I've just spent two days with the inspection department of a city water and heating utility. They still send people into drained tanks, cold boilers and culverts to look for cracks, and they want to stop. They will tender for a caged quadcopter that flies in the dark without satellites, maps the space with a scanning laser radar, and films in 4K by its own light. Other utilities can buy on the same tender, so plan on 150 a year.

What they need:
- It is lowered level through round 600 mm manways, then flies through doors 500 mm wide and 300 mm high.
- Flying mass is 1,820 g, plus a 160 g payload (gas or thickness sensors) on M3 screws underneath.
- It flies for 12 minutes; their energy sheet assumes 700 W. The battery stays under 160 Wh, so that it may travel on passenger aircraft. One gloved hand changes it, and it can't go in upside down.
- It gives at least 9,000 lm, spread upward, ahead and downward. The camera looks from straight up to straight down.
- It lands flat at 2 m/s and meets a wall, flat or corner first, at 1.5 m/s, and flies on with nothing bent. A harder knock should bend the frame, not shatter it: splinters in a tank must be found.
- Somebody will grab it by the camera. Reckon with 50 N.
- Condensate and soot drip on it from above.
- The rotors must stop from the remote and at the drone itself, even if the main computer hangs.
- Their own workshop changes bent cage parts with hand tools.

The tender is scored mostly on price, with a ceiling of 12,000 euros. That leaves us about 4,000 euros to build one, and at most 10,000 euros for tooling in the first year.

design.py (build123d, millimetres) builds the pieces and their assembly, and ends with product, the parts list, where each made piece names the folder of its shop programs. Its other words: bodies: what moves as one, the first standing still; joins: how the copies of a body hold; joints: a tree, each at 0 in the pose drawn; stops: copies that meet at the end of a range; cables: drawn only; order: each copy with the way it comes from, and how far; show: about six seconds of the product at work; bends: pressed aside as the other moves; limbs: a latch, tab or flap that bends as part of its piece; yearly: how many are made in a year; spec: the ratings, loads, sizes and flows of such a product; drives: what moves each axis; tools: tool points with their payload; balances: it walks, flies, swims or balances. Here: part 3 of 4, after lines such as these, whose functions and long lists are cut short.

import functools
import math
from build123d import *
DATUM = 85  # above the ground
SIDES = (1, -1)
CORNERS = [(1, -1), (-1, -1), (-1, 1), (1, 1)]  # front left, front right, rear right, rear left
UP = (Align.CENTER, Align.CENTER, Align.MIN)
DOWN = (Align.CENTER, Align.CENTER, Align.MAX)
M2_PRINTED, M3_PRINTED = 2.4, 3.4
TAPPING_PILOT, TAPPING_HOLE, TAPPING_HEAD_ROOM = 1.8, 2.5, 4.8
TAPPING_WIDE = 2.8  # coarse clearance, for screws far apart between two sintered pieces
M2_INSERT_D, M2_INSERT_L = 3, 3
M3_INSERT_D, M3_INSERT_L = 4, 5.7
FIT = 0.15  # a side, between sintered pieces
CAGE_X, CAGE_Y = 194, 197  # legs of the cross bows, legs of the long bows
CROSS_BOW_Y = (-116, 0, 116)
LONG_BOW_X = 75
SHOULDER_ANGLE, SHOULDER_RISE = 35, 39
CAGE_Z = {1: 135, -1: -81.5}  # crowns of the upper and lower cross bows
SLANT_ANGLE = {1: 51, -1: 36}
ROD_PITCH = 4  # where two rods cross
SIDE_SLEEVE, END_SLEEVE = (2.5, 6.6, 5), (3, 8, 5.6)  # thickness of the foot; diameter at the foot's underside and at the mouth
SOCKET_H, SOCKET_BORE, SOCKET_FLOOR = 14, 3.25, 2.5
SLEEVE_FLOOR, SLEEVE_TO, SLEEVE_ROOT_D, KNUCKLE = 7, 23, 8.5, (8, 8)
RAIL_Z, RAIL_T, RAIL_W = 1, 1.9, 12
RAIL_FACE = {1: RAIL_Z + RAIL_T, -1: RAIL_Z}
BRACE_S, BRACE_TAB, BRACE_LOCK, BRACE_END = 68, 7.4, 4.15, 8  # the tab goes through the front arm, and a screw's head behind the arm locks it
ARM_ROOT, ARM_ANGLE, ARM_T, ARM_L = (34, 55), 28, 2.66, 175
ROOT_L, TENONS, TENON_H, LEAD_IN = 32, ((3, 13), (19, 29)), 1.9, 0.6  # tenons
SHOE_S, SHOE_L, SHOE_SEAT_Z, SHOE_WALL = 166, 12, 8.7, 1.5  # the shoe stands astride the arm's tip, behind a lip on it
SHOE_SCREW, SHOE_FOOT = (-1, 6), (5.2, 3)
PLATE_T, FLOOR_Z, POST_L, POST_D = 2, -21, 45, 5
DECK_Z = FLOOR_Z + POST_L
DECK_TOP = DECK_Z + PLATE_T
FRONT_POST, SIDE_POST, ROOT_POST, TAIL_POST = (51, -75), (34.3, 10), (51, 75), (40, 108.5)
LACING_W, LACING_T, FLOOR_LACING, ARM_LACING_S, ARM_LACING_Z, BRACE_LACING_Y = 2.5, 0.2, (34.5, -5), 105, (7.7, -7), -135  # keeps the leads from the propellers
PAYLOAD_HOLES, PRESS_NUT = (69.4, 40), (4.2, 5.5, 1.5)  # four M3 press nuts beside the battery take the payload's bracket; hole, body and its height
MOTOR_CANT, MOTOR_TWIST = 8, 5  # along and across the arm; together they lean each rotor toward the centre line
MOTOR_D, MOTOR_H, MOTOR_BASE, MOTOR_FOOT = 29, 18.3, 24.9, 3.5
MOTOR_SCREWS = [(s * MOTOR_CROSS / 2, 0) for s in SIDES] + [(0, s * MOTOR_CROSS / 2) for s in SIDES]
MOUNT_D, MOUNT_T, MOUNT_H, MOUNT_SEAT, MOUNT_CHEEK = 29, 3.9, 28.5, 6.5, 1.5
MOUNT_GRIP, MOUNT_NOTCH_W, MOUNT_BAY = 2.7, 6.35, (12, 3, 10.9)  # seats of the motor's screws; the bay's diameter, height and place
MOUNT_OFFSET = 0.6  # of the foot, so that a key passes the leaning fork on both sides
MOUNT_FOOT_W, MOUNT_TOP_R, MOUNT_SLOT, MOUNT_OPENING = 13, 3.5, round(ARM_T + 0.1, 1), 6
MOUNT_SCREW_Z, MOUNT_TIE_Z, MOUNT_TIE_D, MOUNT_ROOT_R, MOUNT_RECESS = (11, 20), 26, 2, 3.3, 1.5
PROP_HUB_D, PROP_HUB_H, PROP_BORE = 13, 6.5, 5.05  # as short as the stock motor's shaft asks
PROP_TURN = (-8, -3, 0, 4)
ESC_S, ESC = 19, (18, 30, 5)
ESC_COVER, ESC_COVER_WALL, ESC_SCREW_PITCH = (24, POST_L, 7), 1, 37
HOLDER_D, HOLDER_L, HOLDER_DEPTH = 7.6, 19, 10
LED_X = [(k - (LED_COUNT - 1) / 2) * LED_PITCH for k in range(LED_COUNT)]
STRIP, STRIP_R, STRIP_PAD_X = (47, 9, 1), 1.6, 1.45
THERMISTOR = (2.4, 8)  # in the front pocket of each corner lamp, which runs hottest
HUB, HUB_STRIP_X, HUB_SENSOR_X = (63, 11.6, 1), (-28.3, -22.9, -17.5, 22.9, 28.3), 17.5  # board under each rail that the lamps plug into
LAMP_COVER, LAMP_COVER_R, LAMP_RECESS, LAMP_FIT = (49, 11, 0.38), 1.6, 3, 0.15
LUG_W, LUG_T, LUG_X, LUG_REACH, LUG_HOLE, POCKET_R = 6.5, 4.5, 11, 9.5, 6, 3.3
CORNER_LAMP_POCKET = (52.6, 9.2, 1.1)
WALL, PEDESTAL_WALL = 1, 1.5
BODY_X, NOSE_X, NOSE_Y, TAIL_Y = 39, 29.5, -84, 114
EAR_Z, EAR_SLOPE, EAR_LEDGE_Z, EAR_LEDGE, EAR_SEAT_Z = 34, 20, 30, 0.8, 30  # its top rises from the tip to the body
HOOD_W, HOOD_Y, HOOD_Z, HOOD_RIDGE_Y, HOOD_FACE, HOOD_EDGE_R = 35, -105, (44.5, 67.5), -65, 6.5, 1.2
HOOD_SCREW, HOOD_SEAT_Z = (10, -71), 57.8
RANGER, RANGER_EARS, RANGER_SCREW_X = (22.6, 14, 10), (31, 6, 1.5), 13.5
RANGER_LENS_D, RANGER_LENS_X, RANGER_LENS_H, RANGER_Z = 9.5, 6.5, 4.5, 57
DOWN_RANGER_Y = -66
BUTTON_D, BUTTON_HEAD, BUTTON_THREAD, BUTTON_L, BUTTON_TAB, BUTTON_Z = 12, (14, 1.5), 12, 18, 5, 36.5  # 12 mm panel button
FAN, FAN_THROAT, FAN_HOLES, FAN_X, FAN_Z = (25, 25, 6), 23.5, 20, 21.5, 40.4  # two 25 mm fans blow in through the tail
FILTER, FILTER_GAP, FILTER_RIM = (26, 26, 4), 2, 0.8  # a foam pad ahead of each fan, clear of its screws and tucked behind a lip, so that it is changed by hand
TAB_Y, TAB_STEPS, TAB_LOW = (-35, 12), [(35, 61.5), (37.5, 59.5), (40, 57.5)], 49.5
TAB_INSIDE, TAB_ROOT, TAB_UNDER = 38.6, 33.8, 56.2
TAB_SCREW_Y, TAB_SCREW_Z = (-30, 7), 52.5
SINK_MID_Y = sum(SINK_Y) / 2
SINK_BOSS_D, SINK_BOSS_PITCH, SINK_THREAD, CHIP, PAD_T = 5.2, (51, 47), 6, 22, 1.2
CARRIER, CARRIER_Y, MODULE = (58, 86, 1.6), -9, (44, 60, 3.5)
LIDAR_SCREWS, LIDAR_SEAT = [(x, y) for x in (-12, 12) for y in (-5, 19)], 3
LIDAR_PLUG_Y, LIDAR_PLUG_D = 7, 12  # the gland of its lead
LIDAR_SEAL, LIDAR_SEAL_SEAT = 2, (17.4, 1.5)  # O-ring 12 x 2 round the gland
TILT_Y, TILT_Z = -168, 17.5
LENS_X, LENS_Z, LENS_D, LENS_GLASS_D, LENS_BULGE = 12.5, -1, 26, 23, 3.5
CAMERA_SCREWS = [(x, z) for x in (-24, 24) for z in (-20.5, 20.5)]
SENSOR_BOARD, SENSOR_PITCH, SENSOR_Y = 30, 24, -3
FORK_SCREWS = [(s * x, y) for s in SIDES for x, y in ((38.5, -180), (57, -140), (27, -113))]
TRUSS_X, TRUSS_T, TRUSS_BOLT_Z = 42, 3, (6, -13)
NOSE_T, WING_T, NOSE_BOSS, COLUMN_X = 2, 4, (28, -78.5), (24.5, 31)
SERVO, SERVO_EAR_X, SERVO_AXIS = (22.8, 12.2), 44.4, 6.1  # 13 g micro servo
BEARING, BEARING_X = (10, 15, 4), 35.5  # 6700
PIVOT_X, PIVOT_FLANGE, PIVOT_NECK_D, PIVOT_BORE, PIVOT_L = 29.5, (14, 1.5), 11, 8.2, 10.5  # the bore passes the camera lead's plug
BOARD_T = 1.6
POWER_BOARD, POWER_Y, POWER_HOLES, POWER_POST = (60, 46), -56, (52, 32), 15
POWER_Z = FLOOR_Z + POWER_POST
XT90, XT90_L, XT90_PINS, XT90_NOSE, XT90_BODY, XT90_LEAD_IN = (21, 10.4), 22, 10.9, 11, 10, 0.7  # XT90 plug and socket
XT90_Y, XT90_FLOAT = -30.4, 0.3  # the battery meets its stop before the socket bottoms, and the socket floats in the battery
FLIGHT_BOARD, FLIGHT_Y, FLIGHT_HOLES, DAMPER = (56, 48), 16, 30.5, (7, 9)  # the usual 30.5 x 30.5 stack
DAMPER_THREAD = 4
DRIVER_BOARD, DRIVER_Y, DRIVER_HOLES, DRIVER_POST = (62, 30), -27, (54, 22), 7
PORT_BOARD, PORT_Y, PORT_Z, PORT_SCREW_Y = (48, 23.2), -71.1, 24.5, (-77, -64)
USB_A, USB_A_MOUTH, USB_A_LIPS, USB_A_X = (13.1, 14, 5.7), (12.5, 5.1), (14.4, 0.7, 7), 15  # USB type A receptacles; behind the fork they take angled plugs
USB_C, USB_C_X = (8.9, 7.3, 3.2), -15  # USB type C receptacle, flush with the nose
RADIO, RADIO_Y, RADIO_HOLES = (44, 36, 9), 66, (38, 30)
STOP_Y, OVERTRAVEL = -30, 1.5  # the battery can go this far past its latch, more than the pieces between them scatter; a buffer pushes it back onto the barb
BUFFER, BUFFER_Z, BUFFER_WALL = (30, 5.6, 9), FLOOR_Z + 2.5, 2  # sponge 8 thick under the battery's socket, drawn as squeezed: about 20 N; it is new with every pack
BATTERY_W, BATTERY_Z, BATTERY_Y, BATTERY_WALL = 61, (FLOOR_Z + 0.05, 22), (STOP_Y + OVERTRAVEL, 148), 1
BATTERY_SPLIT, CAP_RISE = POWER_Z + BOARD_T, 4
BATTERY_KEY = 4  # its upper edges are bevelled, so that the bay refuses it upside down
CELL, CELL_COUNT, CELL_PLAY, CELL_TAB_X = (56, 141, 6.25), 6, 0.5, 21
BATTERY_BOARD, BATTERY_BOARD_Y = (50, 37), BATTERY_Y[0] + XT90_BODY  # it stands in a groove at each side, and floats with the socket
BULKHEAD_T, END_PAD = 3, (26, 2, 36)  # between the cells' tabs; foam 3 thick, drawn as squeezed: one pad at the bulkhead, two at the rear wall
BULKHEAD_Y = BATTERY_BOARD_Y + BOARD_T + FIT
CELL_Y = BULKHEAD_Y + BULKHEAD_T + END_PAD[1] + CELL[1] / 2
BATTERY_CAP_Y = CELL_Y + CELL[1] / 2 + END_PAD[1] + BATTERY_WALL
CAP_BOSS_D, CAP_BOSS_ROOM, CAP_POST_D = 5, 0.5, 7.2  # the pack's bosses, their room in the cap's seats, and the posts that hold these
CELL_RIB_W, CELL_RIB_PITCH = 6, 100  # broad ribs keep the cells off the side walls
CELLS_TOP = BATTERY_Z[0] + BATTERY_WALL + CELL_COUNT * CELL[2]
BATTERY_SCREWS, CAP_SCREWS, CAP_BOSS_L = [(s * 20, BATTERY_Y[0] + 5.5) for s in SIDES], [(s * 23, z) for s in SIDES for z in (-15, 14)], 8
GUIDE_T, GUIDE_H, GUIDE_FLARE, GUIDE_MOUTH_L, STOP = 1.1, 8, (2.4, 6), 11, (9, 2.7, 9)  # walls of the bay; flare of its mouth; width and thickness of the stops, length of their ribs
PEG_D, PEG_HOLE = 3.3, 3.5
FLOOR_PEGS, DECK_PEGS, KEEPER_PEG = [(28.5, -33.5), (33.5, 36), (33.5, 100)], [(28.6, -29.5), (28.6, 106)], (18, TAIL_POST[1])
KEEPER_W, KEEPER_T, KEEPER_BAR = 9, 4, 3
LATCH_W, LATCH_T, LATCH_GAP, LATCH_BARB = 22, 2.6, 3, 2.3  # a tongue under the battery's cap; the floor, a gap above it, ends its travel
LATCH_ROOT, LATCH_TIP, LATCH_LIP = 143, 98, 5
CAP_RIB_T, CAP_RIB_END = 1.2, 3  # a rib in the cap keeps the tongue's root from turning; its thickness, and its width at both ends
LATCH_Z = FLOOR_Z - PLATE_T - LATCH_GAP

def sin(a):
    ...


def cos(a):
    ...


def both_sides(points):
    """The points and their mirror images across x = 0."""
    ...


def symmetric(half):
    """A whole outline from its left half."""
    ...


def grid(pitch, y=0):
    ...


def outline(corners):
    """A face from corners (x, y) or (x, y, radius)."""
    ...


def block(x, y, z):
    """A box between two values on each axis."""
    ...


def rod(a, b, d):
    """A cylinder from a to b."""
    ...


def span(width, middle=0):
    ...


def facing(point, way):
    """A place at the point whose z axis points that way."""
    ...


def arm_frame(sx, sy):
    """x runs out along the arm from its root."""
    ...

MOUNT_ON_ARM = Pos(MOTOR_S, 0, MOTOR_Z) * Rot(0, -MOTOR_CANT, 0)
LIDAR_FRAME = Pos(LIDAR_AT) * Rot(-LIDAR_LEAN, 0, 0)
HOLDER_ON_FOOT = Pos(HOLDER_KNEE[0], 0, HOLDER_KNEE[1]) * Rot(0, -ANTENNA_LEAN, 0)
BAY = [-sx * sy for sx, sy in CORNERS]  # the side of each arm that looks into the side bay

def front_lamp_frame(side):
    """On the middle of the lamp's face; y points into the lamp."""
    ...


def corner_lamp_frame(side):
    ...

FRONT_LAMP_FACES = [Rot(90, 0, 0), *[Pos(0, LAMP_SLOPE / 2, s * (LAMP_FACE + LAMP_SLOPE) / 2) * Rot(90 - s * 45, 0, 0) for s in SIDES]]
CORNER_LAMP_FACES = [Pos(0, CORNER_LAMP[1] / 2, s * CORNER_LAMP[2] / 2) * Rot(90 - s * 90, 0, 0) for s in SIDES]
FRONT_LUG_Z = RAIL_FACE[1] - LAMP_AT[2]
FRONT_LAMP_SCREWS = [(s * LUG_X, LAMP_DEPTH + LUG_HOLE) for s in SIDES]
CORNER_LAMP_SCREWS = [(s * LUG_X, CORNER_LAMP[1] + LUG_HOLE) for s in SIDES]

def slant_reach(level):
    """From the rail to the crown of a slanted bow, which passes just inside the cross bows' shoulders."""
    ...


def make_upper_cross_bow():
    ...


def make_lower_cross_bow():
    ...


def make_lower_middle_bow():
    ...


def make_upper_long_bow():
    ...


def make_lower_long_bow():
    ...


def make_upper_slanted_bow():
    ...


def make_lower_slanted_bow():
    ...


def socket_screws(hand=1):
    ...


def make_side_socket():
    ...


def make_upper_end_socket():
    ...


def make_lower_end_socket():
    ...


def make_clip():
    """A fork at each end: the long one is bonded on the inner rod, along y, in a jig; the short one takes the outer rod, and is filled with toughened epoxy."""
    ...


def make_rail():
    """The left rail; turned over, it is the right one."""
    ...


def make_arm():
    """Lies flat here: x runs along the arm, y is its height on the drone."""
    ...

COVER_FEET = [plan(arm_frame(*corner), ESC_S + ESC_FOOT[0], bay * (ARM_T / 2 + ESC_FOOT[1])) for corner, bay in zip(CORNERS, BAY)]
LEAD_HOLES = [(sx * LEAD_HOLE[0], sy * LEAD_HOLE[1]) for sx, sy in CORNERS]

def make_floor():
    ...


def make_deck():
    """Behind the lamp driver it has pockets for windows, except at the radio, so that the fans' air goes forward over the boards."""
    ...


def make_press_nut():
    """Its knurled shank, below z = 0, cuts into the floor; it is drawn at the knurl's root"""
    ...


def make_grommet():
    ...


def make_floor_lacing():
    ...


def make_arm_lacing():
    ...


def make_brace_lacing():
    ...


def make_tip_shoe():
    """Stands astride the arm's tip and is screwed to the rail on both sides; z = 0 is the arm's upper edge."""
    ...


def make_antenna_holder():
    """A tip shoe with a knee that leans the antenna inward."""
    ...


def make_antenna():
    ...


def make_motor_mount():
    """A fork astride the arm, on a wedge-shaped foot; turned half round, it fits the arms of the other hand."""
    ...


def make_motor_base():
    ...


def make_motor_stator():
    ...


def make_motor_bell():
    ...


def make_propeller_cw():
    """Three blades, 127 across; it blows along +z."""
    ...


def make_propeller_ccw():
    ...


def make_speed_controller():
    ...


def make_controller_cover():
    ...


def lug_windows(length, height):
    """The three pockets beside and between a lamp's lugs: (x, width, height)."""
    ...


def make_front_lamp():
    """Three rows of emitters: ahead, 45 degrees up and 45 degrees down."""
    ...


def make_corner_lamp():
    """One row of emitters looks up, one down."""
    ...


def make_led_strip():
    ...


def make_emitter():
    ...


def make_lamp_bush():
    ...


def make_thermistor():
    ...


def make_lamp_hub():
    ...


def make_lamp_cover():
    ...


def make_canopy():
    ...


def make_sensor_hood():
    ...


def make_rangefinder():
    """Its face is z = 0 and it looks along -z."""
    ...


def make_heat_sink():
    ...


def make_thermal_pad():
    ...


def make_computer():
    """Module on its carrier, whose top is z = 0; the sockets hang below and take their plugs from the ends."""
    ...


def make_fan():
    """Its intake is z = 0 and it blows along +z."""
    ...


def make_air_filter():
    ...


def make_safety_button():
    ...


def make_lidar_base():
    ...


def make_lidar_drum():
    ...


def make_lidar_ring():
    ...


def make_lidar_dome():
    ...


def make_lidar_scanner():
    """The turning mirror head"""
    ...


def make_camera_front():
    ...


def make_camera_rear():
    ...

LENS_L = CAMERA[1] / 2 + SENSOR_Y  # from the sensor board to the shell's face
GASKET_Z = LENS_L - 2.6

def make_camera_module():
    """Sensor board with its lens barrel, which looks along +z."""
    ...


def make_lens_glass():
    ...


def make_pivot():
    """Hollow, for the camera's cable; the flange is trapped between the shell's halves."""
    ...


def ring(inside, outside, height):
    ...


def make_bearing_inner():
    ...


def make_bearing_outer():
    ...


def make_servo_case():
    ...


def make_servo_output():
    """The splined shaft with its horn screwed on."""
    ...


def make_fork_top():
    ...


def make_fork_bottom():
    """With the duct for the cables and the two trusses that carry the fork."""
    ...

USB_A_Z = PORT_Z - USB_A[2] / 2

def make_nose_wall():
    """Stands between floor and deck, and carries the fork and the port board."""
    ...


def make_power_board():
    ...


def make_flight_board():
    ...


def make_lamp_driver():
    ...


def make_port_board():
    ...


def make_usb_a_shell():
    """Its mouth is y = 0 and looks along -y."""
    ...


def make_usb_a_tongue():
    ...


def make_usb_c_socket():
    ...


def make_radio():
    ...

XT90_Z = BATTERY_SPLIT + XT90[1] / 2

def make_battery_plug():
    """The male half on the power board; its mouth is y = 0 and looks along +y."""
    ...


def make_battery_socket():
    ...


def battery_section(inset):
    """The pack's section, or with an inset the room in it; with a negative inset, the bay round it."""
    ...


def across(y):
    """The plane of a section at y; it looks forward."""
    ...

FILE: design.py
@functools.cache
def battery_case():
    """Tray and lid as one, with the block in which the socket floats, grooves for the board, ribs beside the cells and bosses for the cap."""
    front, (low, top), inside = BATTERY_Y[0], BATTERY_Z, BATTERY_W / 2 - BATTERY_WALL
    socket_z, groove = span(XT90[1] + 2 * XT90_FLOAT, XT90_Z), (BATTERY_BOARD_Y - FIT, BULKHEAD_Y)
    with BuildPart() as part:
        with BuildSketch(across(front)):
            add(battery_section(0))
        extrude(amount=front - BATTERY_CAP_Y)
        chamfer(part.edges().group_by(Axis.Y)[0], LEAD_IN)
        with BuildSketch(across(front + WALL)):
            add(battery_section(BATTERY_WALL))
        extrude(amount=front + 2 * WALL - BATTERY_CAP_Y, mode=Mode.SUBTRACT)
        add(block(span(XT90[0] + 6.5), (front + 1, front + 6), span(XT90[1] + 4, XT90_Z)))
        add([block(span(XT90[0] + 2 * XT90_FLOAT), (front, front + XT90_BODY), socket_z), block(span(XT90[0] + 3 + 2 * XT90_FLOAT), (front + 1.95, front + 4.05), socket_z)], mode=Mode.SUBTRACT)
        for s in SIDES:
            edge = BATTERY_BOARD[0] / 2 + XT90_FLOAT
            add(block((s * (edge - 1.3), s * (inside + 0.3)), (groove[0] - WALL, groove[1] + WALL), (low + 0.8, top - BATTERY_KEY - 0.3)))
            add(block((s * (edge - 1.3), s * edge), groove, span(BATTERY_BOARD[1] + 2 * XT90_FLOAT)), mode=Mode.SUBTRACT)
            add([block((s * (CELL[0] / 2 + CELL_PLAY), s * (inside + 0.3)), span(CELL_RIB_W, y), (low + 0.8, top - BATTERY_KEY - 0.3)) for y in span(CELL_RIB_PITCH, CELL_Y)])
        for x, y in BATTERY_SCREWS:
            add([rod((x, y, low + 0.5), (x, y, BATTERY_SPLIT), 6.6), rod((x, y, BATTERY_SPLIT), (x, y, top - 0.5), 4.6)])
        for x, z in CAP_SCREWS:
            add(rod((x, BATTERY_CAP_Y, z), (x, BATTERY_CAP_Y + CAP_BOSS_L, z), CAP_BOSS_D))
            add(rod((x, BATTERY_CAP_Y + 0.5, z), (x, BATTERY_CAP_Y + CAP_BOSS_L, z), TAPPING_PILOT), mode=Mode.SUBTRACT)
    return part.part


def make_battery_tray():
    inside = BATTERY_W / 2 - BATTERY_WALL
    with BuildPart() as part:
        add(battery_case())
        split(bisect_by=Plane.XY.offset(BATTERY_SPLIT), keep=Keep.BOTTOM)
        add(block(span(END_PAD[0]), (BULKHEAD_Y, BULKHEAD_Y + BULKHEAD_T), (BATTERY_Z[0] + BATTERY_WALL / 2, BATTERY_Z[1] - BATTERY_WALL - FIT)))  # bulkhead
        for s in SIDES:  # lips that locate the lid
            lip = span(CELL_RIB_PITCH - CELL_RIB_W - 2, CELL_Y)
            add([block((s * (inside - 1), s * (inside + 0.1)), lip, (BATTERY_SPLIT - 1, BATTERY_SPLIT)), block((s * (inside - 1), s * (inside - 0.1)), lip, (BATTERY_SPLIT, BATTERY_SPLIT + 2))])
        for x, y in BATTERY_SCREWS:
            add([rod((x, y, BATTERY_Z[0]), (x, y, BATTERY_SPLIT - 3), TAPPING_HEAD_ROOM), rod((x, y, BATTERY_Z[0]), (x, y, BATTERY_SPLIT), TAPPING_HOLE)], mode=Mode.SUBTRACT)
    return part.part


def make_battery_lid():
    with BuildPart() as part:
        add(battery_case())
        split(bisect_by=Plane.XY.offset(BATTERY_SPLIT))
        add(block(span(END_PAD[0]), (BULKHEAD_Y - 2.5, BULKHEAD_Y - 0.05), (BATTERY_BOARD[1] / 2 + XT90_FLOAT, BATTERY_Z[1] - BATTERY_WALL / 2)))  # backs the bulkhead's top, and keeps the board down
        add([rod((x, y, BATTERY_SPLIT), (x, y, BATTERY_SPLIT + 8), TAPPING_PILOT) for x, y in BATTERY_SCREWS], mode=Mode.SUBTRACT)
    return part.part


def cap_section(inset):
    x = BATTERY_W / 2 - inset
    return outline(symmetric([(x, BATTERY_Z[1] + CAP_RISE - inset, 2 - inset), (x, BATTERY_Z[0] + inset, 1.5 - inset / 2)]))


def make_battery_cap():
    """The grip at the battery's end. A pinch lifts the tongue under it out of the keeper, and the lip behind the finger pulls the battery out."""
    end, low, seat = BATTERY_Y[1], BATTERY_Z[0], BATTERY_CAP_Y + CAP_BOSS_L
    catch, under = TAIL_POST[1] - KEEPER_W / 2, LATCH_Z - LATCH_T
    with BuildPart() as part:
        with BuildSketch(across(BATTERY_CAP_Y)):
            add(cap_section(0))
        extrude(amount=BATTERY_CAP_Y - end)
        chamfer(part.edges().group_by(Axis.Y)[-1], 0.6)
        with BuildSketch(across(BATTERY_CAP_Y + WALL)):
            add(cap_section(WALL))
        extrude(amount=BATTERY_CAP_Y + 2 * WALL - end, mode=Mode.SUBTRACT)
        with BuildSketch(across(BATTERY_CAP_Y)):
            add(battery_section(WALL + 0.5))
        extrude(amount=-WALL, mode=Mode.SUBTRACT)
        for x, z in CAP_SCREWS:
            add(rod((x, seat - 1, z), (x, end - 0.5, z), CAP_POST_D))
            add([rod((x, seat - 1, z), (x, seat, z), CAP_BOSS_D + CAP_BOSS_ROOM), rod((x, seat, z), (x, seat + 2, z), TAPPING_WIDE), rod((x, seat + 2, z), (x, end, z), TAPPING_HEAD_ROOM)], mode=Mode.SUBTRACT)
        with BuildSketch(Plane.YZ):  # the rib over the tongue's root
            front, back, floor, roof = BATTERY_CAP_Y + WALL, end - WALL, low + WALL, BATTERY_Z[1] + CAP_RISE - WALL
            add(outline([(front, floor + CAP_RIB_END), (front, floor), (back, floor), (back, roof), (back - CAP_RIB_END, roof)]))
        extrude(amount=CAP_RIB_T / 2, both=True)
        with BuildSketch(Plane.YZ):  # tongue, barb and lip
            add(outline([(end - 0.6, low + 4), (LATCH_ROOT - 4, low + 0.5), (LATCH_ROOT, low), (LATCH_ROOT, LATCH_Z, 1), (LATCH_TIP, LATCH_Z, 0.4), (LATCH_TIP, LATCH_Z - 1.2), (catch - 1, under - LATCH_BARB), (catch, under - LATCH_BARB),
                         (catch, under), (LATCH_ROOT + 1, under, 1), (LATCH_ROOT + 1, under - LATCH_LIP, 1), (end - 0.6, under - LATCH_LIP, 1)]))
        extrude(amount=LATCH_W / 2, both=True)
    return part.part


def make_cell_pad():
    """Soft foam over the cells, drawn as squeezed; it gives until they have swollen by 7%."""
    with BuildPart() as part:
        Box(CELL[0] - 8, CELL[1] - 10, BATTERY_Z[1] - BATTERY_WALL - CELLS_TOP, align=UP)
    return part.part


def make_end_pad():
    with BuildPart() as part:
        Box(*END_PAD)
    return part.part


def make_battery_buffer():
    with BuildPart() as part:
        Box(*BUFFER, align=(Align.CENTER, Align.MAX, Align.MIN))
    return part.part


def make_cell():
    with BuildPart() as part:
        Box(*CELL, align=UP)
        fillet(part.edges().filter_by(Axis.Y), 1.6)
    return part.part


def make_battery_board():
    """Its parts lie round the socket, on the side away from the cells."""
    with BuildPart() as part:
        Box(*BATTERY_BOARD, BOARD_T, align=UP)
        with GridLocations(10, 25, 3, 2):
            Box(9, 8, 2, align=DOWN)
    return part.part


def make_battery_guide():
    """The bay between floor and deck: two walls with a flared mouth, keys for the battery's bevels, and the stops for its nose and its buffer"""
    front, x, (flare, run), (stop_w, stop_t, rib) = STOP_Y, BATTERY_W / 2 + FIT, GUIDE_FLARE, STOP
    cheeks = [(front - stop_t, front + 5), (TAIL_Y - GUIDE_MOUTH_L, TAIL_Y)]
    with BuildPart() as keys:
        for s in SIDES:
            add([block((s * (x - BATTERY_KEY - 0.5), s * (x + GUIDE_T)), y, (BATTERY_Z[1] - BATTERY_KEY - 1, DECK_Z)) for y in cheeks])
        for stations in (((front, FIT), (front + 2, FIT), (cheeks[0][1], 1)), ((cheeks[1][0], FIT), (TAIL_Y - run, FIT), (TAIL_Y, 1.2))):
            for y, room in stations:
                with BuildSketch(across(y)):
                    add(battery_section(-room))
            loft(ruled=True, mode=Mode.SUBTRACT)
    with BuildPart() as part:
        for s in SIDES:
            mouth = [(x, cheeks[1][0]), (x, TAIL_Y - run), (x + flare, TAIL_Y), (x + flare + 1.5, TAIL_Y), (x + 1.5, TAIL_Y - run - 1), (x + 1.5, cheeks[1][0])]
            with BuildSketch(Plane.XY.offset(FLOOR_Z)):
                add(outline([(s * u, v) for u, v in mouth]))
                add(outline([(s * u, v) for u, v in ((x - stop_w, front), (x, front), (x, front + rib - 2), (x + GUIDE_T - 0.3, front + rib), (x + GUIDE_T, front + rib), (x + GUIDE_T, front - stop_t), (x - stop_w, front - stop_t))]))
            extrude(amount=POST_L)
            add(block((s * x, s * (x + GUIDE_T)), (front, TAIL_Y - run), (FLOOR_Z, FLOOR_Z + GUIDE_H)))
        add([keys.part, block(span(2 * x), (front - stop_t, front), (FLOOR_Z, FLOOR_Z + 3))])
        add([block(span(2 * x), y, (BATTERY_Z[1] + 0.5, DECK_Z)) for y in ((front, cheeks[0][1]), (cheeks[1][0], TAIL_Y - run))])  # bars under the deck tie the walls
        back, heights = BATTERY_Y[0] - BUFFER[1], (FLOOR_Z, BUFFER_Z + BUFFER[2])
        add(block(span(BUFFER[0] + 2 * BUFFER_WALL), (back - BUFFER_WALL, front - 1), heights))
        add(block(span(BUFFER[0] + BUFFER_WALL), (back, front), (FLOOR_Z + BUFFER_WALL, heights[1])), mode=Mode.SUBTRACT)
        with Locations(*[(u, v, FLOOR_Z) for u, v in both_sides(FLOOR_PEGS)]):
            Box(PEG_D + 1.8, PEG_D + 1.8, 2, align=UP)
        add([peg(u, v, z, way) for spots, z, way in ((FLOOR_PEGS, FLOOR_Z, -1), (DECK_PEGS, DECK_Z, 1)) for u, v in both_sides(spots)])
    return part.part


def peg(x, y, z, way):
    """Locates a sintered piece in the floor or the deck."""
    with BuildPart() as part:
        with Locations(facing((x, y, z), (0, 0, way))):
            Cylinder(PEG_D / 2, PLATE_T - 0.2, align=UP)
        chamfer(part.edges().group_by(Axis.Z)[-1 if way > 0 else 0], 0.4)
    return part.part


def make_latch_keeper():
    """A stirrup under the floor's tail; the barb of the battery's tongue drops in ahead of its bar"""
    under, inner, y = FLOOR_Z - PLATE_T, LATCH_W / 2 + 1.5, TAIL_POST[1]
    bar = LATCH_Z - LATCH_T - 0.3
    with BuildPart() as part:
        with BuildSketch(Plane.XY.offset(under)):
            with Locations((0, y)):
                SlotCenterToCenter(2 * TAIL_POST[0], KEEPER_W)
                with GridLocations(2 * TAIL_POST[0], 0, 2, 1):
                    Circle(M3_PRINTED / 2, mode=Mode.SUBTRACT)
        extrude(amount=-KEEPER_T)
        with BuildSketch(across(y)):
            add(outline(symmetric([(inner + 7, under), (inner + 7, under - KEEPER_T), (inner + 2, bar - KEEPER_BAR)])))
        extrude(amount=KEEPER_W / 2, both=True)
        with BuildSketch(Plane.YZ):  # the way for the tongue, with a ramp for its barb
            add(outline([(y - KEEPER_W, under), (y - KEEPER_W, bar), (y + 1, bar), (y + KEEPER_W / 2, bar - 1.6), (y + KEEPER_W / 2, under)]))
        extrude(amount=inner, both=True, mode=Mode.SUBTRACT)
        add([peg(x, y, under, 1) for x, y in both_sides([KEEPER_PEG])])
    return part.part


# ---------------------------------------------------------------- standard parts

def screw(d, length, head_d, head_h, key, domed=False):
    with BuildPart() as part:
        Cylinder(head_d / 2, head_h, align=UP)
        chamfer(part.edges().group_by(Axis.Z)[-1], head_h * (0.7 if domed else 0.1))
        Cylinder(d / 2, length, align=DOWN)
        with BuildSketch(Plane.XY.offset(head_h)):
            RegularPolygon(key / 2, 6, major_radius=False)
        extrude(amount=-0.55 * head_h, mode=Mode.SUBTRACT)
    return part.part


def make_cap_screw_m2(length):
    return screw(2, length, 3.8, 2, 1.5)


def make_cap_screw_m3(length):
    return screw(3, length, 5.5, 3, 2.5)


def make_button_screw(d, length):
    return screw(d, length, *{2.5: (4.7, 1.4, 1.5), 3: (5.7, 1.65, 2)}[d], domed=True)


def make_tapping_screw(length):
    return screw(2.2, length, 4.2, 1.8, 1.3, domed=True)


def make_nut(d, flats, height, collar=0):
    with BuildPart() as part:
        with BuildSketch():
            RegularPolygon(flats / 2, 6, major_radius=False)
        extrude(amount=height)
        if collar:
            Cylinder(flats * 0.47, height + collar, align=UP)
        Cylinder(d / 2, height + collar, align=UP, mode=Mode.SUBTRACT)
    return part.part


def make_insert(d, length):
    with BuildPart() as part:
        Cylinder((d + 1) / 2, length, align=DOWN)
        Cylinder(d / 2, length, align=DOWN, mode=Mode.SUBTRACT)
    return part.part


def make_o_ring(bore, cord):
    with BuildPart() as part:
        Torus((bore + cord) / 2, cord / 2)
    return part.part


def make_spacer(d, outside, length):
    return ring(d, outside, length)


def make_damper():
    with BuildPart() as part:
        Cylinder(DAMPER[0] / 2, DAMPER[1], align=UP)
        with Locations((0, 0, 0), (0, 0, DAMPER[1] - DAMPER_THREAD)):
            Cylinder(1.5, DAMPER_THREAD, align=UP, mode=Mode.SUBTRACT)
    return part.part


# ---------------------------------------------------------------- places

LIFT = Pos(0, 0, DATUM)
OVER = Rot(180, 0, 0)  # upside down


def at(x, y, z, way=(0, 0, 1)):
    return LIFT * facing((x, y, z), way)


def on_rail(x, y, level):
    """On the rail's upper or lower face; x points outward and z away from the rail."""
    return LIFT * Pos(x, y, RAIL_FACE[level]) * Rot(0, 0, 0 if x > 0 else 180) * (OVER if level < 0 else Pos())


def slant_way(side, level):
    return Vector(side * cos(SLANT_ANGLE[level]), 0, level * sin(SLANT_ANGLE[level]))


def bow_place(origin, x_way, z_way):
    return LIFT * Location(Plane(origin, x_dir=x_way, z_dir=z_way))


def cross_bows(level):
    return [bow_place((0, y, RAIL_FACE[level] + level * SOCKET_FLOOR), (1, 0, 0), (0, 0, level)) for y in CROSS_BOW_Y]


def long_bows(level):
    return [bow_place((s * LONG_BOW_X, 0, RAIL_FACE[level] + level * SOCKET_FLOOR), (0, 1, 0), (0, 0, level)) for s in SIDES]


def slanted_bows(level):
    return [bow_place(Vector(s * LONG_BOW_X, 0, RAIL_FACE[level]) + slant_way(s, level) * SLEEVE_FLOOR, (0, 1, 0), slant_way(s, level)) for s in SIDES]


def clip_places(side, level, slanted):
    out = Vector(side * sin(SHOULDER_ANGLE), 0, level * cos(SHOULDER_ANGLE)) if slanted else Vector(0, 0, level)
    spot = Vector(side * LONG_BOW_X, 0, RAIL_FACE[level]) + slant_way(side, level) * slant_reach(level) + out * ROD_PITCH if slanted else Vector(side * LONG_BOW_X, 0, CAGE_Z[level])
    return [bow_place(spot + Vector(0, y, 0), Vector(0, 1, 0).cross(out), out) for y in CROSS_BOW_Y]


ARMS = [LIFT * arm_frame(*corner) for corner in CORNERS]
MOUNTS = [arm * MOUNT_ON_ARM for arm in ARMS]
FEET = [mount * Pos(0, bay * MOUNT_OFFSET) * Rot(bay * MOTOR_TWIST, 0, 0) for mount, bay in zip(MOUNTS, BAY)]
MOTORS = [foot * OVER for foot in FEET]
PROPS = [motor * Pos(0, 0, MOTOR_H) * Rot(0, 0, turn) for motor, turn in zip(MOTORS, PROP_TURN)]
ESCS = [arm * Pos(ESC_S, bay * ARM_T / 2, (FLOOR_Z + DECK_Z) / 2) * Rot(-bay * 90, 0, 0) for arm, bay in zip(ARMS, BAY)]
TIP_TOPS = [arm * Pos(SHOE_S, 0, SHOE_SEAT_Z) for arm in ARMS]
TIP_SCREWS = [arm * Pos(SHOE_S + SHOE_SCREW[0], s * SHOE_SCREW[1], RAIL_FACE[1] + SHOE_FOOT[1]) for arm in ARMS for s in SIDES]
BRACE_SCREWS = [arm * Pos(BRACE_S, bay * BRACE_LOCK, RAIL_FACE[1]) for arm, bay in zip(ARMS[:2], BAY)]
ANTENNAS = [tip * HOLDER_ON_FOOT * Pos(0, 0, HOLDER_L) for tip in TIP_TOPS[::2]]
MOUNT_SCREWS = [mount * facing((0, bay * (MOUNT_SLOT / 2 + MOUNT_CHEEK), z), (0, bay, 0)) for mount, bay in zip(MOUNTS, BAY) for z in MOUNT_SCREW_Z]
COVER_SCREWS = [esc * Pos(0, s * ESC_SCREW_PITCH / 2, ESC_COVER[2] - 2) for esc in ESCS for s in SIDES]
SIDE_SPOTS = [(s * CAGE_X, y) for s in SIDES for y in CROSS_BOW_Y]
END_SPOTS = [(s * LONG_BOW_X, e * CAGE_Y) for s in SIDES for e in SIDES]
SOCKET_SCREWS = [on_rail(x, y, level) * Pos(u, v, sleeve[0]) for s in SIDES for level in SIDES for spots, sleeve in ((SIDE_SPOTS, SIDE_SLEEVE), (END_SPOTS, END_SLEEVE))
                 for x, y in spots if x * s > 0 for u, v in socket_screws()]
CLIP_ROWS = [(side, level, slanted) for level in SIDES for side in SIDES for slanted in (False, True)]
CLIPS = [place for row in CLIP_ROWS for place in clip_places(*row)]
FRONT_LAMPS = [LIFT * front_lamp_frame(s) for s in SIDES]
CORNER_LAMPS = [LIFT * corner_lamp_frame(s) for s in SIDES]

LAMP_ROWS = [place * face for k in (0, 1) for place, faces in ((FRONT_LAMPS[k], FRONT_LAMP_FACES), (CORNER_LAMPS[k], CORNER_LAMP_FACES)) for face in faces]
THERMISTOR_X, THERMISTOR_Z = lug_windows(*CORNER_LAMP_POCKET[:2])[1][0], (CORNER_LAMP_POCKET[1] - THERMISTOR[0]) / 2
THERMISTORS = [lamp * Pos(-s * THERMISTOR_X, CORNER_LAMP_POCKET[2], THERMISTOR_Z) for lamp, s in zip(CORNER_LAMPS, SIDES)]
HUBS = [lamp * Pos(0, FRONT_LAMP_SCREWS[0][1], FRONT_LUG_Z - RAIL_T) * Rot(0, 0, 90 - 90 * s) * OVER for lamp, s in zip(FRONT_LAMPS, SIDES)]  # x points to the corner lamp
HUB_SCREWS = [hub * Pos(s * LUG_X, 0, HUB[2]) for hub in HUBS for s in SIDES]
LAMP_SCREWS = [lamp * Pos(x, y, -RAIL_T) * OVER for lamp in CORNER_LAMPS for x, y in CORNER_LAMP_SCREWS]
POSTS = [spot for post in (FRONT_POST, SIDE_POST, ROOT_POST, TAIL_POST) for spot in both_sides([post])]
UNDER_FLOOR, DOWNWARD = FLOOR_Z - PLATE_T, (0, 0, -1)
LIDAR = LIFT * LIDAR_FRAME
TILT = LIFT * Pos(0, TILT_Y, TILT_Z)
SENSOR = TILT * Pos(LENS_X, SENSOR_Y, LENS_Z) * Rot(90, 0, 0)
SERVO_PLACE = TILT * Location(Plane((SERVO_EAR_X, 0, 0), x_dir=(0, -1, 0), z_dir=(-1, 0, 0)))
FRONT_RANGER = LIFT * Pos(0, HOOD_Y + HOOD_FACE, RANGER_Z) * Rot(-90, 0, 0)
BUTTON = LIFT * Pos(0, TAIL_Y, BUTTON_Z) * Rot(-90, 0, 0)
FANS = [LIFT * Pos(s * FAN_X, TAIL_Y - WALL, FAN_Z) * Rot(90, 0, 0) for s in SIDES]
FLIGHT_SPOTS = grid((FLIGHT_HOLES, FLIGHT_HOLES), FLIGHT_Y)
FLIGHT_Z, DRIVER_Z = DECK_TOP + DAMPER[1], DECK_TOP + DRIVER_POST
TRUSS_SPOTS = both_sides([(TRUSS_X, z) for z in TRUSS_BOLT_Z])
END_PADS = [(0, -1), *[(x, 1) for x in span(END_PAD[0])]]  # place across the battery, and end of the cells
TAB_SPOTS = [(s, y) for s in SIDES for y in TAB_SCREW_Y]


def behind(screws, grip):
    """Places of the nuts for these screws."""
    return [place * Pos(0, 0, -grip) * OVER for place in screws]


def copies(piece, places):
    return [place * piece for place in places]


if __name__ == "__main__":
    m2_nut, m2_insert, m3_insert = make_nut(2, 4, 1.6, 0.6), make_insert(2, M2_INSERT_L), make_insert(3, M3_INSERT_L)
    assembly = Compound(children=[
        LIFT * Pos(0, 0, UNDER_FLOOR) * make_floor(),  # Floor-1
        LIFT * Pos(0, 0, DECK_Z) * make_deck(),  # Deck-1
        *copies(make_spacer(3, POST_D, POST_L), [at(x, y, FLOOR_Z) for x, y in POSTS]),  # Post
        *copies(make_button_screw(3, 6), [at(x, y, UNDER_FLOOR, DOWNWARD) for x, y in POSTS[:-2] + grid(POWER_HOLES, POWER_Y) + both_sides([NOSE_BOSS])]),  # Floor screw
        *copies(make_press_nut(), [at(x, y, FLOOR_Z) for x, y in grid(PAYLOAD_HOLES)]),  # Payload nut
        *copies(make_button_screw(3, 6), [at(x, y, DECK_TOP) for x, y in POSTS[2:-2] + both_sides([NOSE_BOSS])]),  # Deck screw
        *copies(make_arm(), [arm * Rot(90, 0, 0) for arm in ARMS]),  # Arm
        *copies(make_rail(), [LIFT * Pos(0, 0, RAIL_FACE[-1]), LIFT * Pos(0, 0, RAIL_FACE[1]) * Rot(0, 180, 0)]),  # Rail
        *copies(make_tip_shoe(), TIP_TOPS[1::2]),  # Tip shoe
        *copies(make_cap_screw_m2(5), TIP_SCREWS),  # Tip screw
        *copies(make_cap_screw_m3(4), BRACE_SCREWS),  # Brace screw
        *copies(make_antenna_holder(), TIP_TOPS[::2]),  # Antenna holder
        *copies(make_antenna(), ANTENNAS),  # Antenna
        *copies(make_motor_mount(), [mount * Rot(0, 0, 90 + 90 * bay) for mount, bay in zip(MOUNTS, BAY)]),  # Motor mount
        *copies(make_button_screw(3, 10), MOUNT_SCREWS),  # Mount screw
        *copies(make_nut(3, 5.5, 2.4, 1.6), behind(MOUNT_SCREWS, MOUNT_SLOT + 2 * MOUNT_CHEEK)),  # Mount nut
        *copies(make_button_screw(3, 6), [foot * Pos(x, y, MOUNT_GRIP) for foot in FEET for x, y in MOTOR_SCREWS]),  # Motor screw
        *copies(make_motor_base(), MOTORS),  # Motor base
        *copies(make_motor_stator(), MOTORS),  # Motor stator
        *copies(make_motor_bell(), MOTORS),  # Motor bell
        *copies(make_propeller_cw(), PROPS[1::2]),  # Propeller CW
        *copies(make_propeller_ccw(), PROPS[::2]),  # Propeller CCW
        *copies(make_nut(5, 8, 4.7, 1.5), [prop * Pos(0, 0, PROP_HUB_H) for prop in PROPS]),  # Propeller nut
        *copies(make_speed_controller(), ESCS),  # Speed controller
        *copies(make_controller_cover(), ESCS),  # Controller cover
        *copies(make_cap_screw_m2(12), COVER_SCREWS),  # Cover screw
        *copies(m2_nut, behind(COVER_SCREWS, ESC_COVER[2] - 2 + ARM_T)),  # Cover nut
        *copies(make_tapping_screw(8), [at(x, y, UNDER_FLOOR, DOWNWARD) for x, y in COVER_FEET]),  # Arm screw
        *copies(make_side_socket(), [on_rail(x, y, level) for level in SIDES for x, y in SIDE_SPOTS]),  # Side socket
        *copies(make_upper_end_socket(), [on_rail(x, y, 1) for x, y in END_SPOTS]),  # Upper end socket
        *copies(make_lower_end_socket(), [on_rail(x, y, -1) for x, y in END_SPOTS]),  # Lower end socket
        *copies(make_cap_screw_m2(5), SOCKET_SCREWS),  # Socket screw
        *copies(make_upper_cross_bow(), cross_bows(1)),  # Upper cross bow
        *copies(make_lower_cross_bow(), cross_bows(-1)[::2]),  # Lower cross bow
        cross_bows(-1)[1] * make_lower_middle_bow(),  # Lower middle bow-1
        *copies(make_upper_long_bow(), long_bows(1)),  # Upper long bow
        *copies(make_lower_long_bow(), long_bows(-1)),  # Lower long bow
        *copies(make_upper_slanted_bow(), slanted_bows(1)),  # Upper slanted bow
        *copies(make_lower_slanted_bow(), slanted_bows(-1)),  # Lower slanted bow
        *copies(make_clip(), CLIPS),  # Clip
        *copies(make_front_lamp(), FRONT_LAMPS),  # Front lamp
        *copies(make_corner_lamp(), CORNER_LAMPS),  # Corner lamp
        *copies(make_led_strip(), [row * Pos(0, 0, -LAMP_RECESS) for row in LAMP_ROWS]),  # LED strip
        *copies(make_emitter(), [row * Pos(x, 0, STRIP[2] - LAMP_RECESS) for row in LAMP_ROWS for x in LED_X]),  # Emitter
        *copies(make_lamp_cover(), [row * Pos(0, 0, -LAMP_COVER[2]) for row in LAMP_ROWS]),  # Lamp cover
        *copies(make_thermistor(), THERMISTORS),  # Thermistor
        *copies(make_lamp_hub(), HUBS),  # Lamp hub
        *copies(make_button_screw(3, 8), HUB_SCREWS),  # Hub screw
        *copies(make_button_screw(3, 6), LAMP_SCREWS),  # Lamp screw
        LIFT * make_canopy(),  # Canopy-1
        *copies(make_button_screw(3, 12), [at(x, y, EAR_SEAT_Z) for x, y in POSTS[:2] + POSTS[-2:]]),  # Canopy screw
        LIFT * make_sensor_hood(),  # Sensor hood-1
        *copies(make_tapping_screw(8), [at(x, y, HOOD_SEAT_Z, DOWNWARD) for x, y in both_sides([HOOD_SCREW])]),  # Hood screw
        *copies(make_rangefinder(), [FRONT_RANGER, at(0, DOWN_RANGER_Y, FLOOR_Z)]),  # Rangefinder
        *copies(make_tapping_screw(6.5), [FRONT_RANGER * Pos(s * RANGER_SCREW_X, 0, RANGER_EARS[2]) for s in SIDES]),  # Front ranger screw
        *copies(make_cap_screw_m2(6), [at(s * RANGER_SCREW_X, DOWN_RANGER_Y, UNDER_FLOOR, DOWNWARD) for s in SIDES]),  # Down ranger screw
        *copies(m2_nut, [at(s * RANGER_SCREW_X, DOWN_RANGER_Y, FLOOR_Z + RANGER_EARS[2]) for s in SIDES]),  # Down ranger nut
        LIFT * make_heat_sink(),  # Heat sink-1
        *copies(m2_insert, [at(s * (TAB_INSIDE - FIT / 3), y, TAB_SCREW_Z, (s, 0, 0)) for s, y in TAB_SPOTS]),  # Sink insert
        *copies(make_cap_screw_m2(5), [at(s * TAB_STEPS[2][0], y, TAB_SCREW_Z, (s, 0, 0)) for s, y in TAB_SPOTS]),  # Sink screw
        at(0, SINK_MID_Y, TAB_UNDER - PAD_T) * make_thermal_pad(),  # Thermal pad-1
        at(0, SINK_MID_Y, TAB_LOW) * make_computer(),  # Computer-1
        *copies(make_button_screw(2.5, 6), [at(x, y, TAB_LOW - CARRIER[2], DOWNWARD) for x, y in grid(SINK_BOSS_PITCH, SINK_MID_Y)]),  # Computer screw
        *copies(make_fan(), FANS),  # Fan
        *copies(make_tapping_screw(6.5), [fan * Pos(x, y, -WALL) * OVER for fan in FANS for x, y in grid((FAN_HOLES, FAN_HOLES))[::2]]),  # Fan screw
        *copies(make_air_filter(), [fan * Pos(0, 0, -WALL - FILTER_GAP) * OVER for fan in FANS]),  # Air filter
        BUTTON * make_safety_button(),  # Safety button-1
        BUTTON * Pos(0, 0, -WALL) * OVER * make_nut(BUTTON_D, 14, 3),  # Button nut-1
        LIDAR * make_lidar_base(),  # Lidar base-1
        LIDAR * make_lidar_drum(),  # Lidar drum-1
        LIDAR * make_lidar_ring(),  # Lidar ring-1
        LIDAR * make_lidar_dome(),  # Lidar dome-1
        LIDAR * make_lidar_scanner(),  # Lidar scanner-1
        LIDAR * Pos(0, LIDAR_PLUG_Y, -LIDAR_SEAL_SEAT[1] / 2) * make_o_ring(LIDAR_PLUG_D, LIDAR_SEAL),  # Lidar seal-1
        *copies(make_button_screw(3, 8), [LIDAR * Pos(x, y, -LIDAR_SEAT) * OVER for x, y in LIDAR_SCREWS]),  # Lidar screw
        LIFT * make_nose_wall(),  # Nose wall-1
        *copies(m3_insert, [at(x, y, z, (0, 0, way)) for z, way in ((FLOOR_Z, -1), (DECK_Z, 1)) for x, y in both_sides([NOSE_BOSS])]),  # Wall insert
        LIFT * make_fork_bottom(),  # Fork bottom-1
        LIFT * make_fork_top(),  # Fork top-1
        *copies(make_tapping_screw(9.5), [at(x, y, TILT_Z - 3, DOWNWARD) for x, y in FORK_SCREWS]),  # Fork screw
        *copies(m3_insert, [at(x, NOSE_Y, z, (0, 1, 0)) for x, z in TRUSS_SPOTS]),  # Truss insert
        *copies(make_button_screw(3, 10), [at(x, NOSE_Y + WING_T, z, (0, 1, 0)) for x, z in TRUSS_SPOTS]),  # Truss screw
        SERVO_PLACE * make_servo_case(),  # Servo case-1
        SERVO_PLACE * make_servo_output(),  # Servo output-1
        TILT * facing((-PIVOT_X, 0, 0), (-1, 0, 0)) * make_pivot(),  # Pivot-1
        TILT * facing((-BEARING_X, 0, 0), (-1, 0, 0)) * make_bearing_inner(),  # Bearing inner-1
        TILT * facing((-BEARING_X, 0, 0), (-1, 0, 0)) * make_bearing_outer(),  # Bearing outer-1
        TILT * make_camera_front(),  # Camera front-1
        TILT * make_camera_rear(),  # Camera rear-1
        *copies(make_tapping_screw(9.5), [TILT * facing((x, 3, z), (0, 1, 0)) for x, z in CAMERA_SCREWS]),  # Shell screw
        SENSOR * make_camera_module(),  # Camera module-1
        SENSOR * Pos(0, 0, LENS_L) * make_lens_glass(),  # Lens glass-1
        SENSOR * Pos(0, 0, GASKET_Z) * make_o_ring(23.5, 1.5),  # Lens gasket-1
        *copies(make_tapping_screw(6.5), [SENSOR * Pos(x, y, -BOARD_T) * OVER for x, y in grid((SENSOR_PITCH, SENSOR_PITCH))]),  # Sensor screw
        *copies(make_spacer(3, 6, POWER_POST), [at(x, y, FLOOR_Z) for x, y in grid(POWER_HOLES, POWER_Y)]),  # Power spacer
        LIFT * Pos(0, POWER_Y, POWER_Z) * make_power_board(),  # Power board-1
        *copies(make_button_screw(3, 6), [at(x, y, POWER_Z + BOARD_T) for x, y in grid(POWER_HOLES, POWER_Y)]),  # Power screw
        LIFT * Pos(0, XT90_Y, XT90_Z) * make_battery_plug(),  # Battery plug-1
        *copies(make_damper(), [at(x, y, DECK_TOP) for x, y in FLIGHT_SPOTS]),  # Damper
        LIFT * Pos(0, FLIGHT_Y, FLIGHT_Z) * make_flight_board(),  # Flight board-1
        *copies(make_button_screw(3, 5), [at(x, y, z, (0, 0, way)) for z, way in ((DECK_Z, -1), (FLIGHT_Z + BOARD_T, 1)) for x, y in FLIGHT_SPOTS]),  # Damper screw
        *copies(make_spacer(2.5, 5, DRIVER_POST), [at(x, y, DECK_TOP) for x, y in grid(DRIVER_HOLES, DRIVER_Y)]),  # Driver spacer
        LIFT * Pos(0, DRIVER_Y, DRIVER_Z) * make_lamp_driver(),  # Lamp driver-1
        *copies(make_button_screw(2.5, 5), [at(x, y, z, (0, 0, way)) for z, way in ((DECK_Z, -1), (DRIVER_Z + BOARD_T, 1)) for x, y in grid(DRIVER_HOLES, DRIVER_Y)]),  # Driver screw
        LIFT * Pos(0, RADIO_Y, DECK_TOP) * make_radio(),  # Radio-1
        *copies(make_button_screw(2.5, 6), [at(x, y, DECK_Z, DOWNWARD) for x, y in grid(RADIO_HOLES, RADIO_Y)]),  # Radio screw
        LIFT * Pos(0, PORT_Y, PORT_Z) * make_port_board(),  # Port board-1
        *copies(make_tapping_screw(6.5), [at(0, y, PORT_Z + BOARD_T) for y in PORT_SCREW_Y]),  # Port screw
        *copies(make_usb_a_shell(), [LIFT * Pos(s * USB_A_X, NOSE_Y, USB_A_Z) for s in SIDES]),  # USB-A shell
        *copies(make_usb_a_tongue(), [LIFT * Pos(s * USB_A_X, NOSE_Y, USB_A_Z) * Rot(0, 180, 0) for s in SIDES]),  # USB-A tongue
        LIFT * Pos(USB_C_X, NOSE_Y, PORT_Z + BOARD_T + USB_C[2] / 2) * make_usb_c_socket(),  # USB-C socket-1
        LIFT * make_battery_tray(),  # Battery tray-1
        LIFT * make_battery_lid(),  # Battery lid-1
        LIFT * make_battery_cap(),  # Battery cap-1
        *copies(make_cell(), [LIFT * Pos(0, CELL_Y, BATTERY_Z[0] + BATTERY_WALL + k * CELL[2]) for k in range(CELL_COUNT)]),  # Cell
        LIFT * Pos(0, CELL_Y, CELLS_TOP) * make_cell_pad(),  # Cell pad-1
        *copies(make_end_pad(), [LIFT * Pos(x, CELL_Y + end * (CELL[1] + END_PAD[1]) / 2, CELLS_TOP - CELL_COUNT * CELL[2] / 2) for x, end in END_PADS]),  # End pad
        *copies(make_tapping_screw(9.5), [at(x, y, BATTERY_SPLIT - 3, DOWNWARD) for x, y in BATTERY_SCREWS]),  # Battery screw
        *copies(make_tapping_screw(8), [at(x, BATTERY_CAP_Y + CAP_BOSS_L + 2, z, (0, 1, 0)) for x, z in CAP_SCREWS]),  # Cap screw
        LIFT * Pos(0, BATTERY_BOARD_Y, 0) * Rot(-90, 0, 0) * make_battery_board(),  # Battery board-1
        LIFT * Pos(0, BATTERY_Y[0], XT90_Z) * make_battery_socket(),  # Battery socket-1
        LIFT * make_battery_guide(),  # Battery guide-1
        LIFT * Pos(0, BATTERY_Y[0], BUFFER_Z) * make_battery_buffer(),  # Battery buffer-1
        LIFT * make_latch_keeper(),  # Latch keeper-1
        *copies(make_button_screw(3, 12), [at(x, y, UNDER_FLOOR - KEEPER_T, DOWNWARD) for x, y in POSTS[-2:]]),  # Latch screw
        *copies(make_lamp_bush(), [row * Pos(0, 0, -LAMP_RECESS) * OVER for row in LAMP_ROWS]),  # Lamp bush
        *copies(make_grommet(), [at(x, y, DECK_Z) for x, y in LEAD_HOLES]),  # Grommet
        *copies(make_floor_lacing(), [LIFT * Pos(0, FLOOR_LACING[1]) * Rot(0, 0, turn) for turn in (0, 180)]),  # Floor lacing
        *copies(make_arm_lacing(), [arm * Pos(ARM_LACING_S, 0) * Rot(0, 0, 90) for arm in ARMS[::2]]),  # Arm lacing
        *copies(make_brace_lacing(), [LIFT * Pos(s * LONG_BOW_X, BRACE_LACING_Y) for s in SIDES]),  # Brace lacing
    ])


# ---------------------------------------------------------------- product

def made(name, material, finish, **more):
    return {name: {"folder": name.lower().replace(" ", "_"), "material": material, "finish": finish, **more}}


def bought(name, what, material, finish, grams, **more):
    return {name: {"bought": what, "material": material, "finish": finish, "grams": grams, **more}}


def standard(what, finish, *names):
    return {name: {"bought": what, "finish": finish} for name in names}


def tapped(d, spots, z0, z1, male=False):
    pitch = {2: 0.4, 2.5: 0.45, 3: 0.5, 5: 0.8, 12: 0.75}[d]
    return [{"male": male, "d": d, "pitch": pitch, "from": [x, y, z0], "to": [x, y, z1]} for x, y in spots]


def lug_threads(spots, z):
    return tapped(3, spots, z, z + LUG_T)


LAMINATE, ALLOY, CARBON, BLACK, DARK = "phenolic laminate", "aluminium 6061-T6", "#414141 plastic", "#1c1c1c plastic", "#2c2c2c plastic"
HARD_ALLOY, SPRING_STEEL, ORANGE, STEEL = "aluminium 7075-T6", "stainless spring steel 301", "#c8621e anodised", "blackened steel"
MOTOR = "brushless outrunner motor 2306, 1750 KV, shaft 5"
LIDAR_UNIT = "dome lidar 360 x 59 deg, 905 nm, 12 V 6.5 W, with scanner motor"
SERVO_UNIT = "metal-geared servo 13 g with horn, 5 V, 0.18 N m"
CAMERA_UNIT = "4K camera module with 124 deg lens, 5 V 1.5 W"
BOWS = [f"{level} {kind} bow" for level in ("Upper", "Lower") for kind in ("cross", "long", "slanted")] + ["Lower middle bow"]

pieces = {}
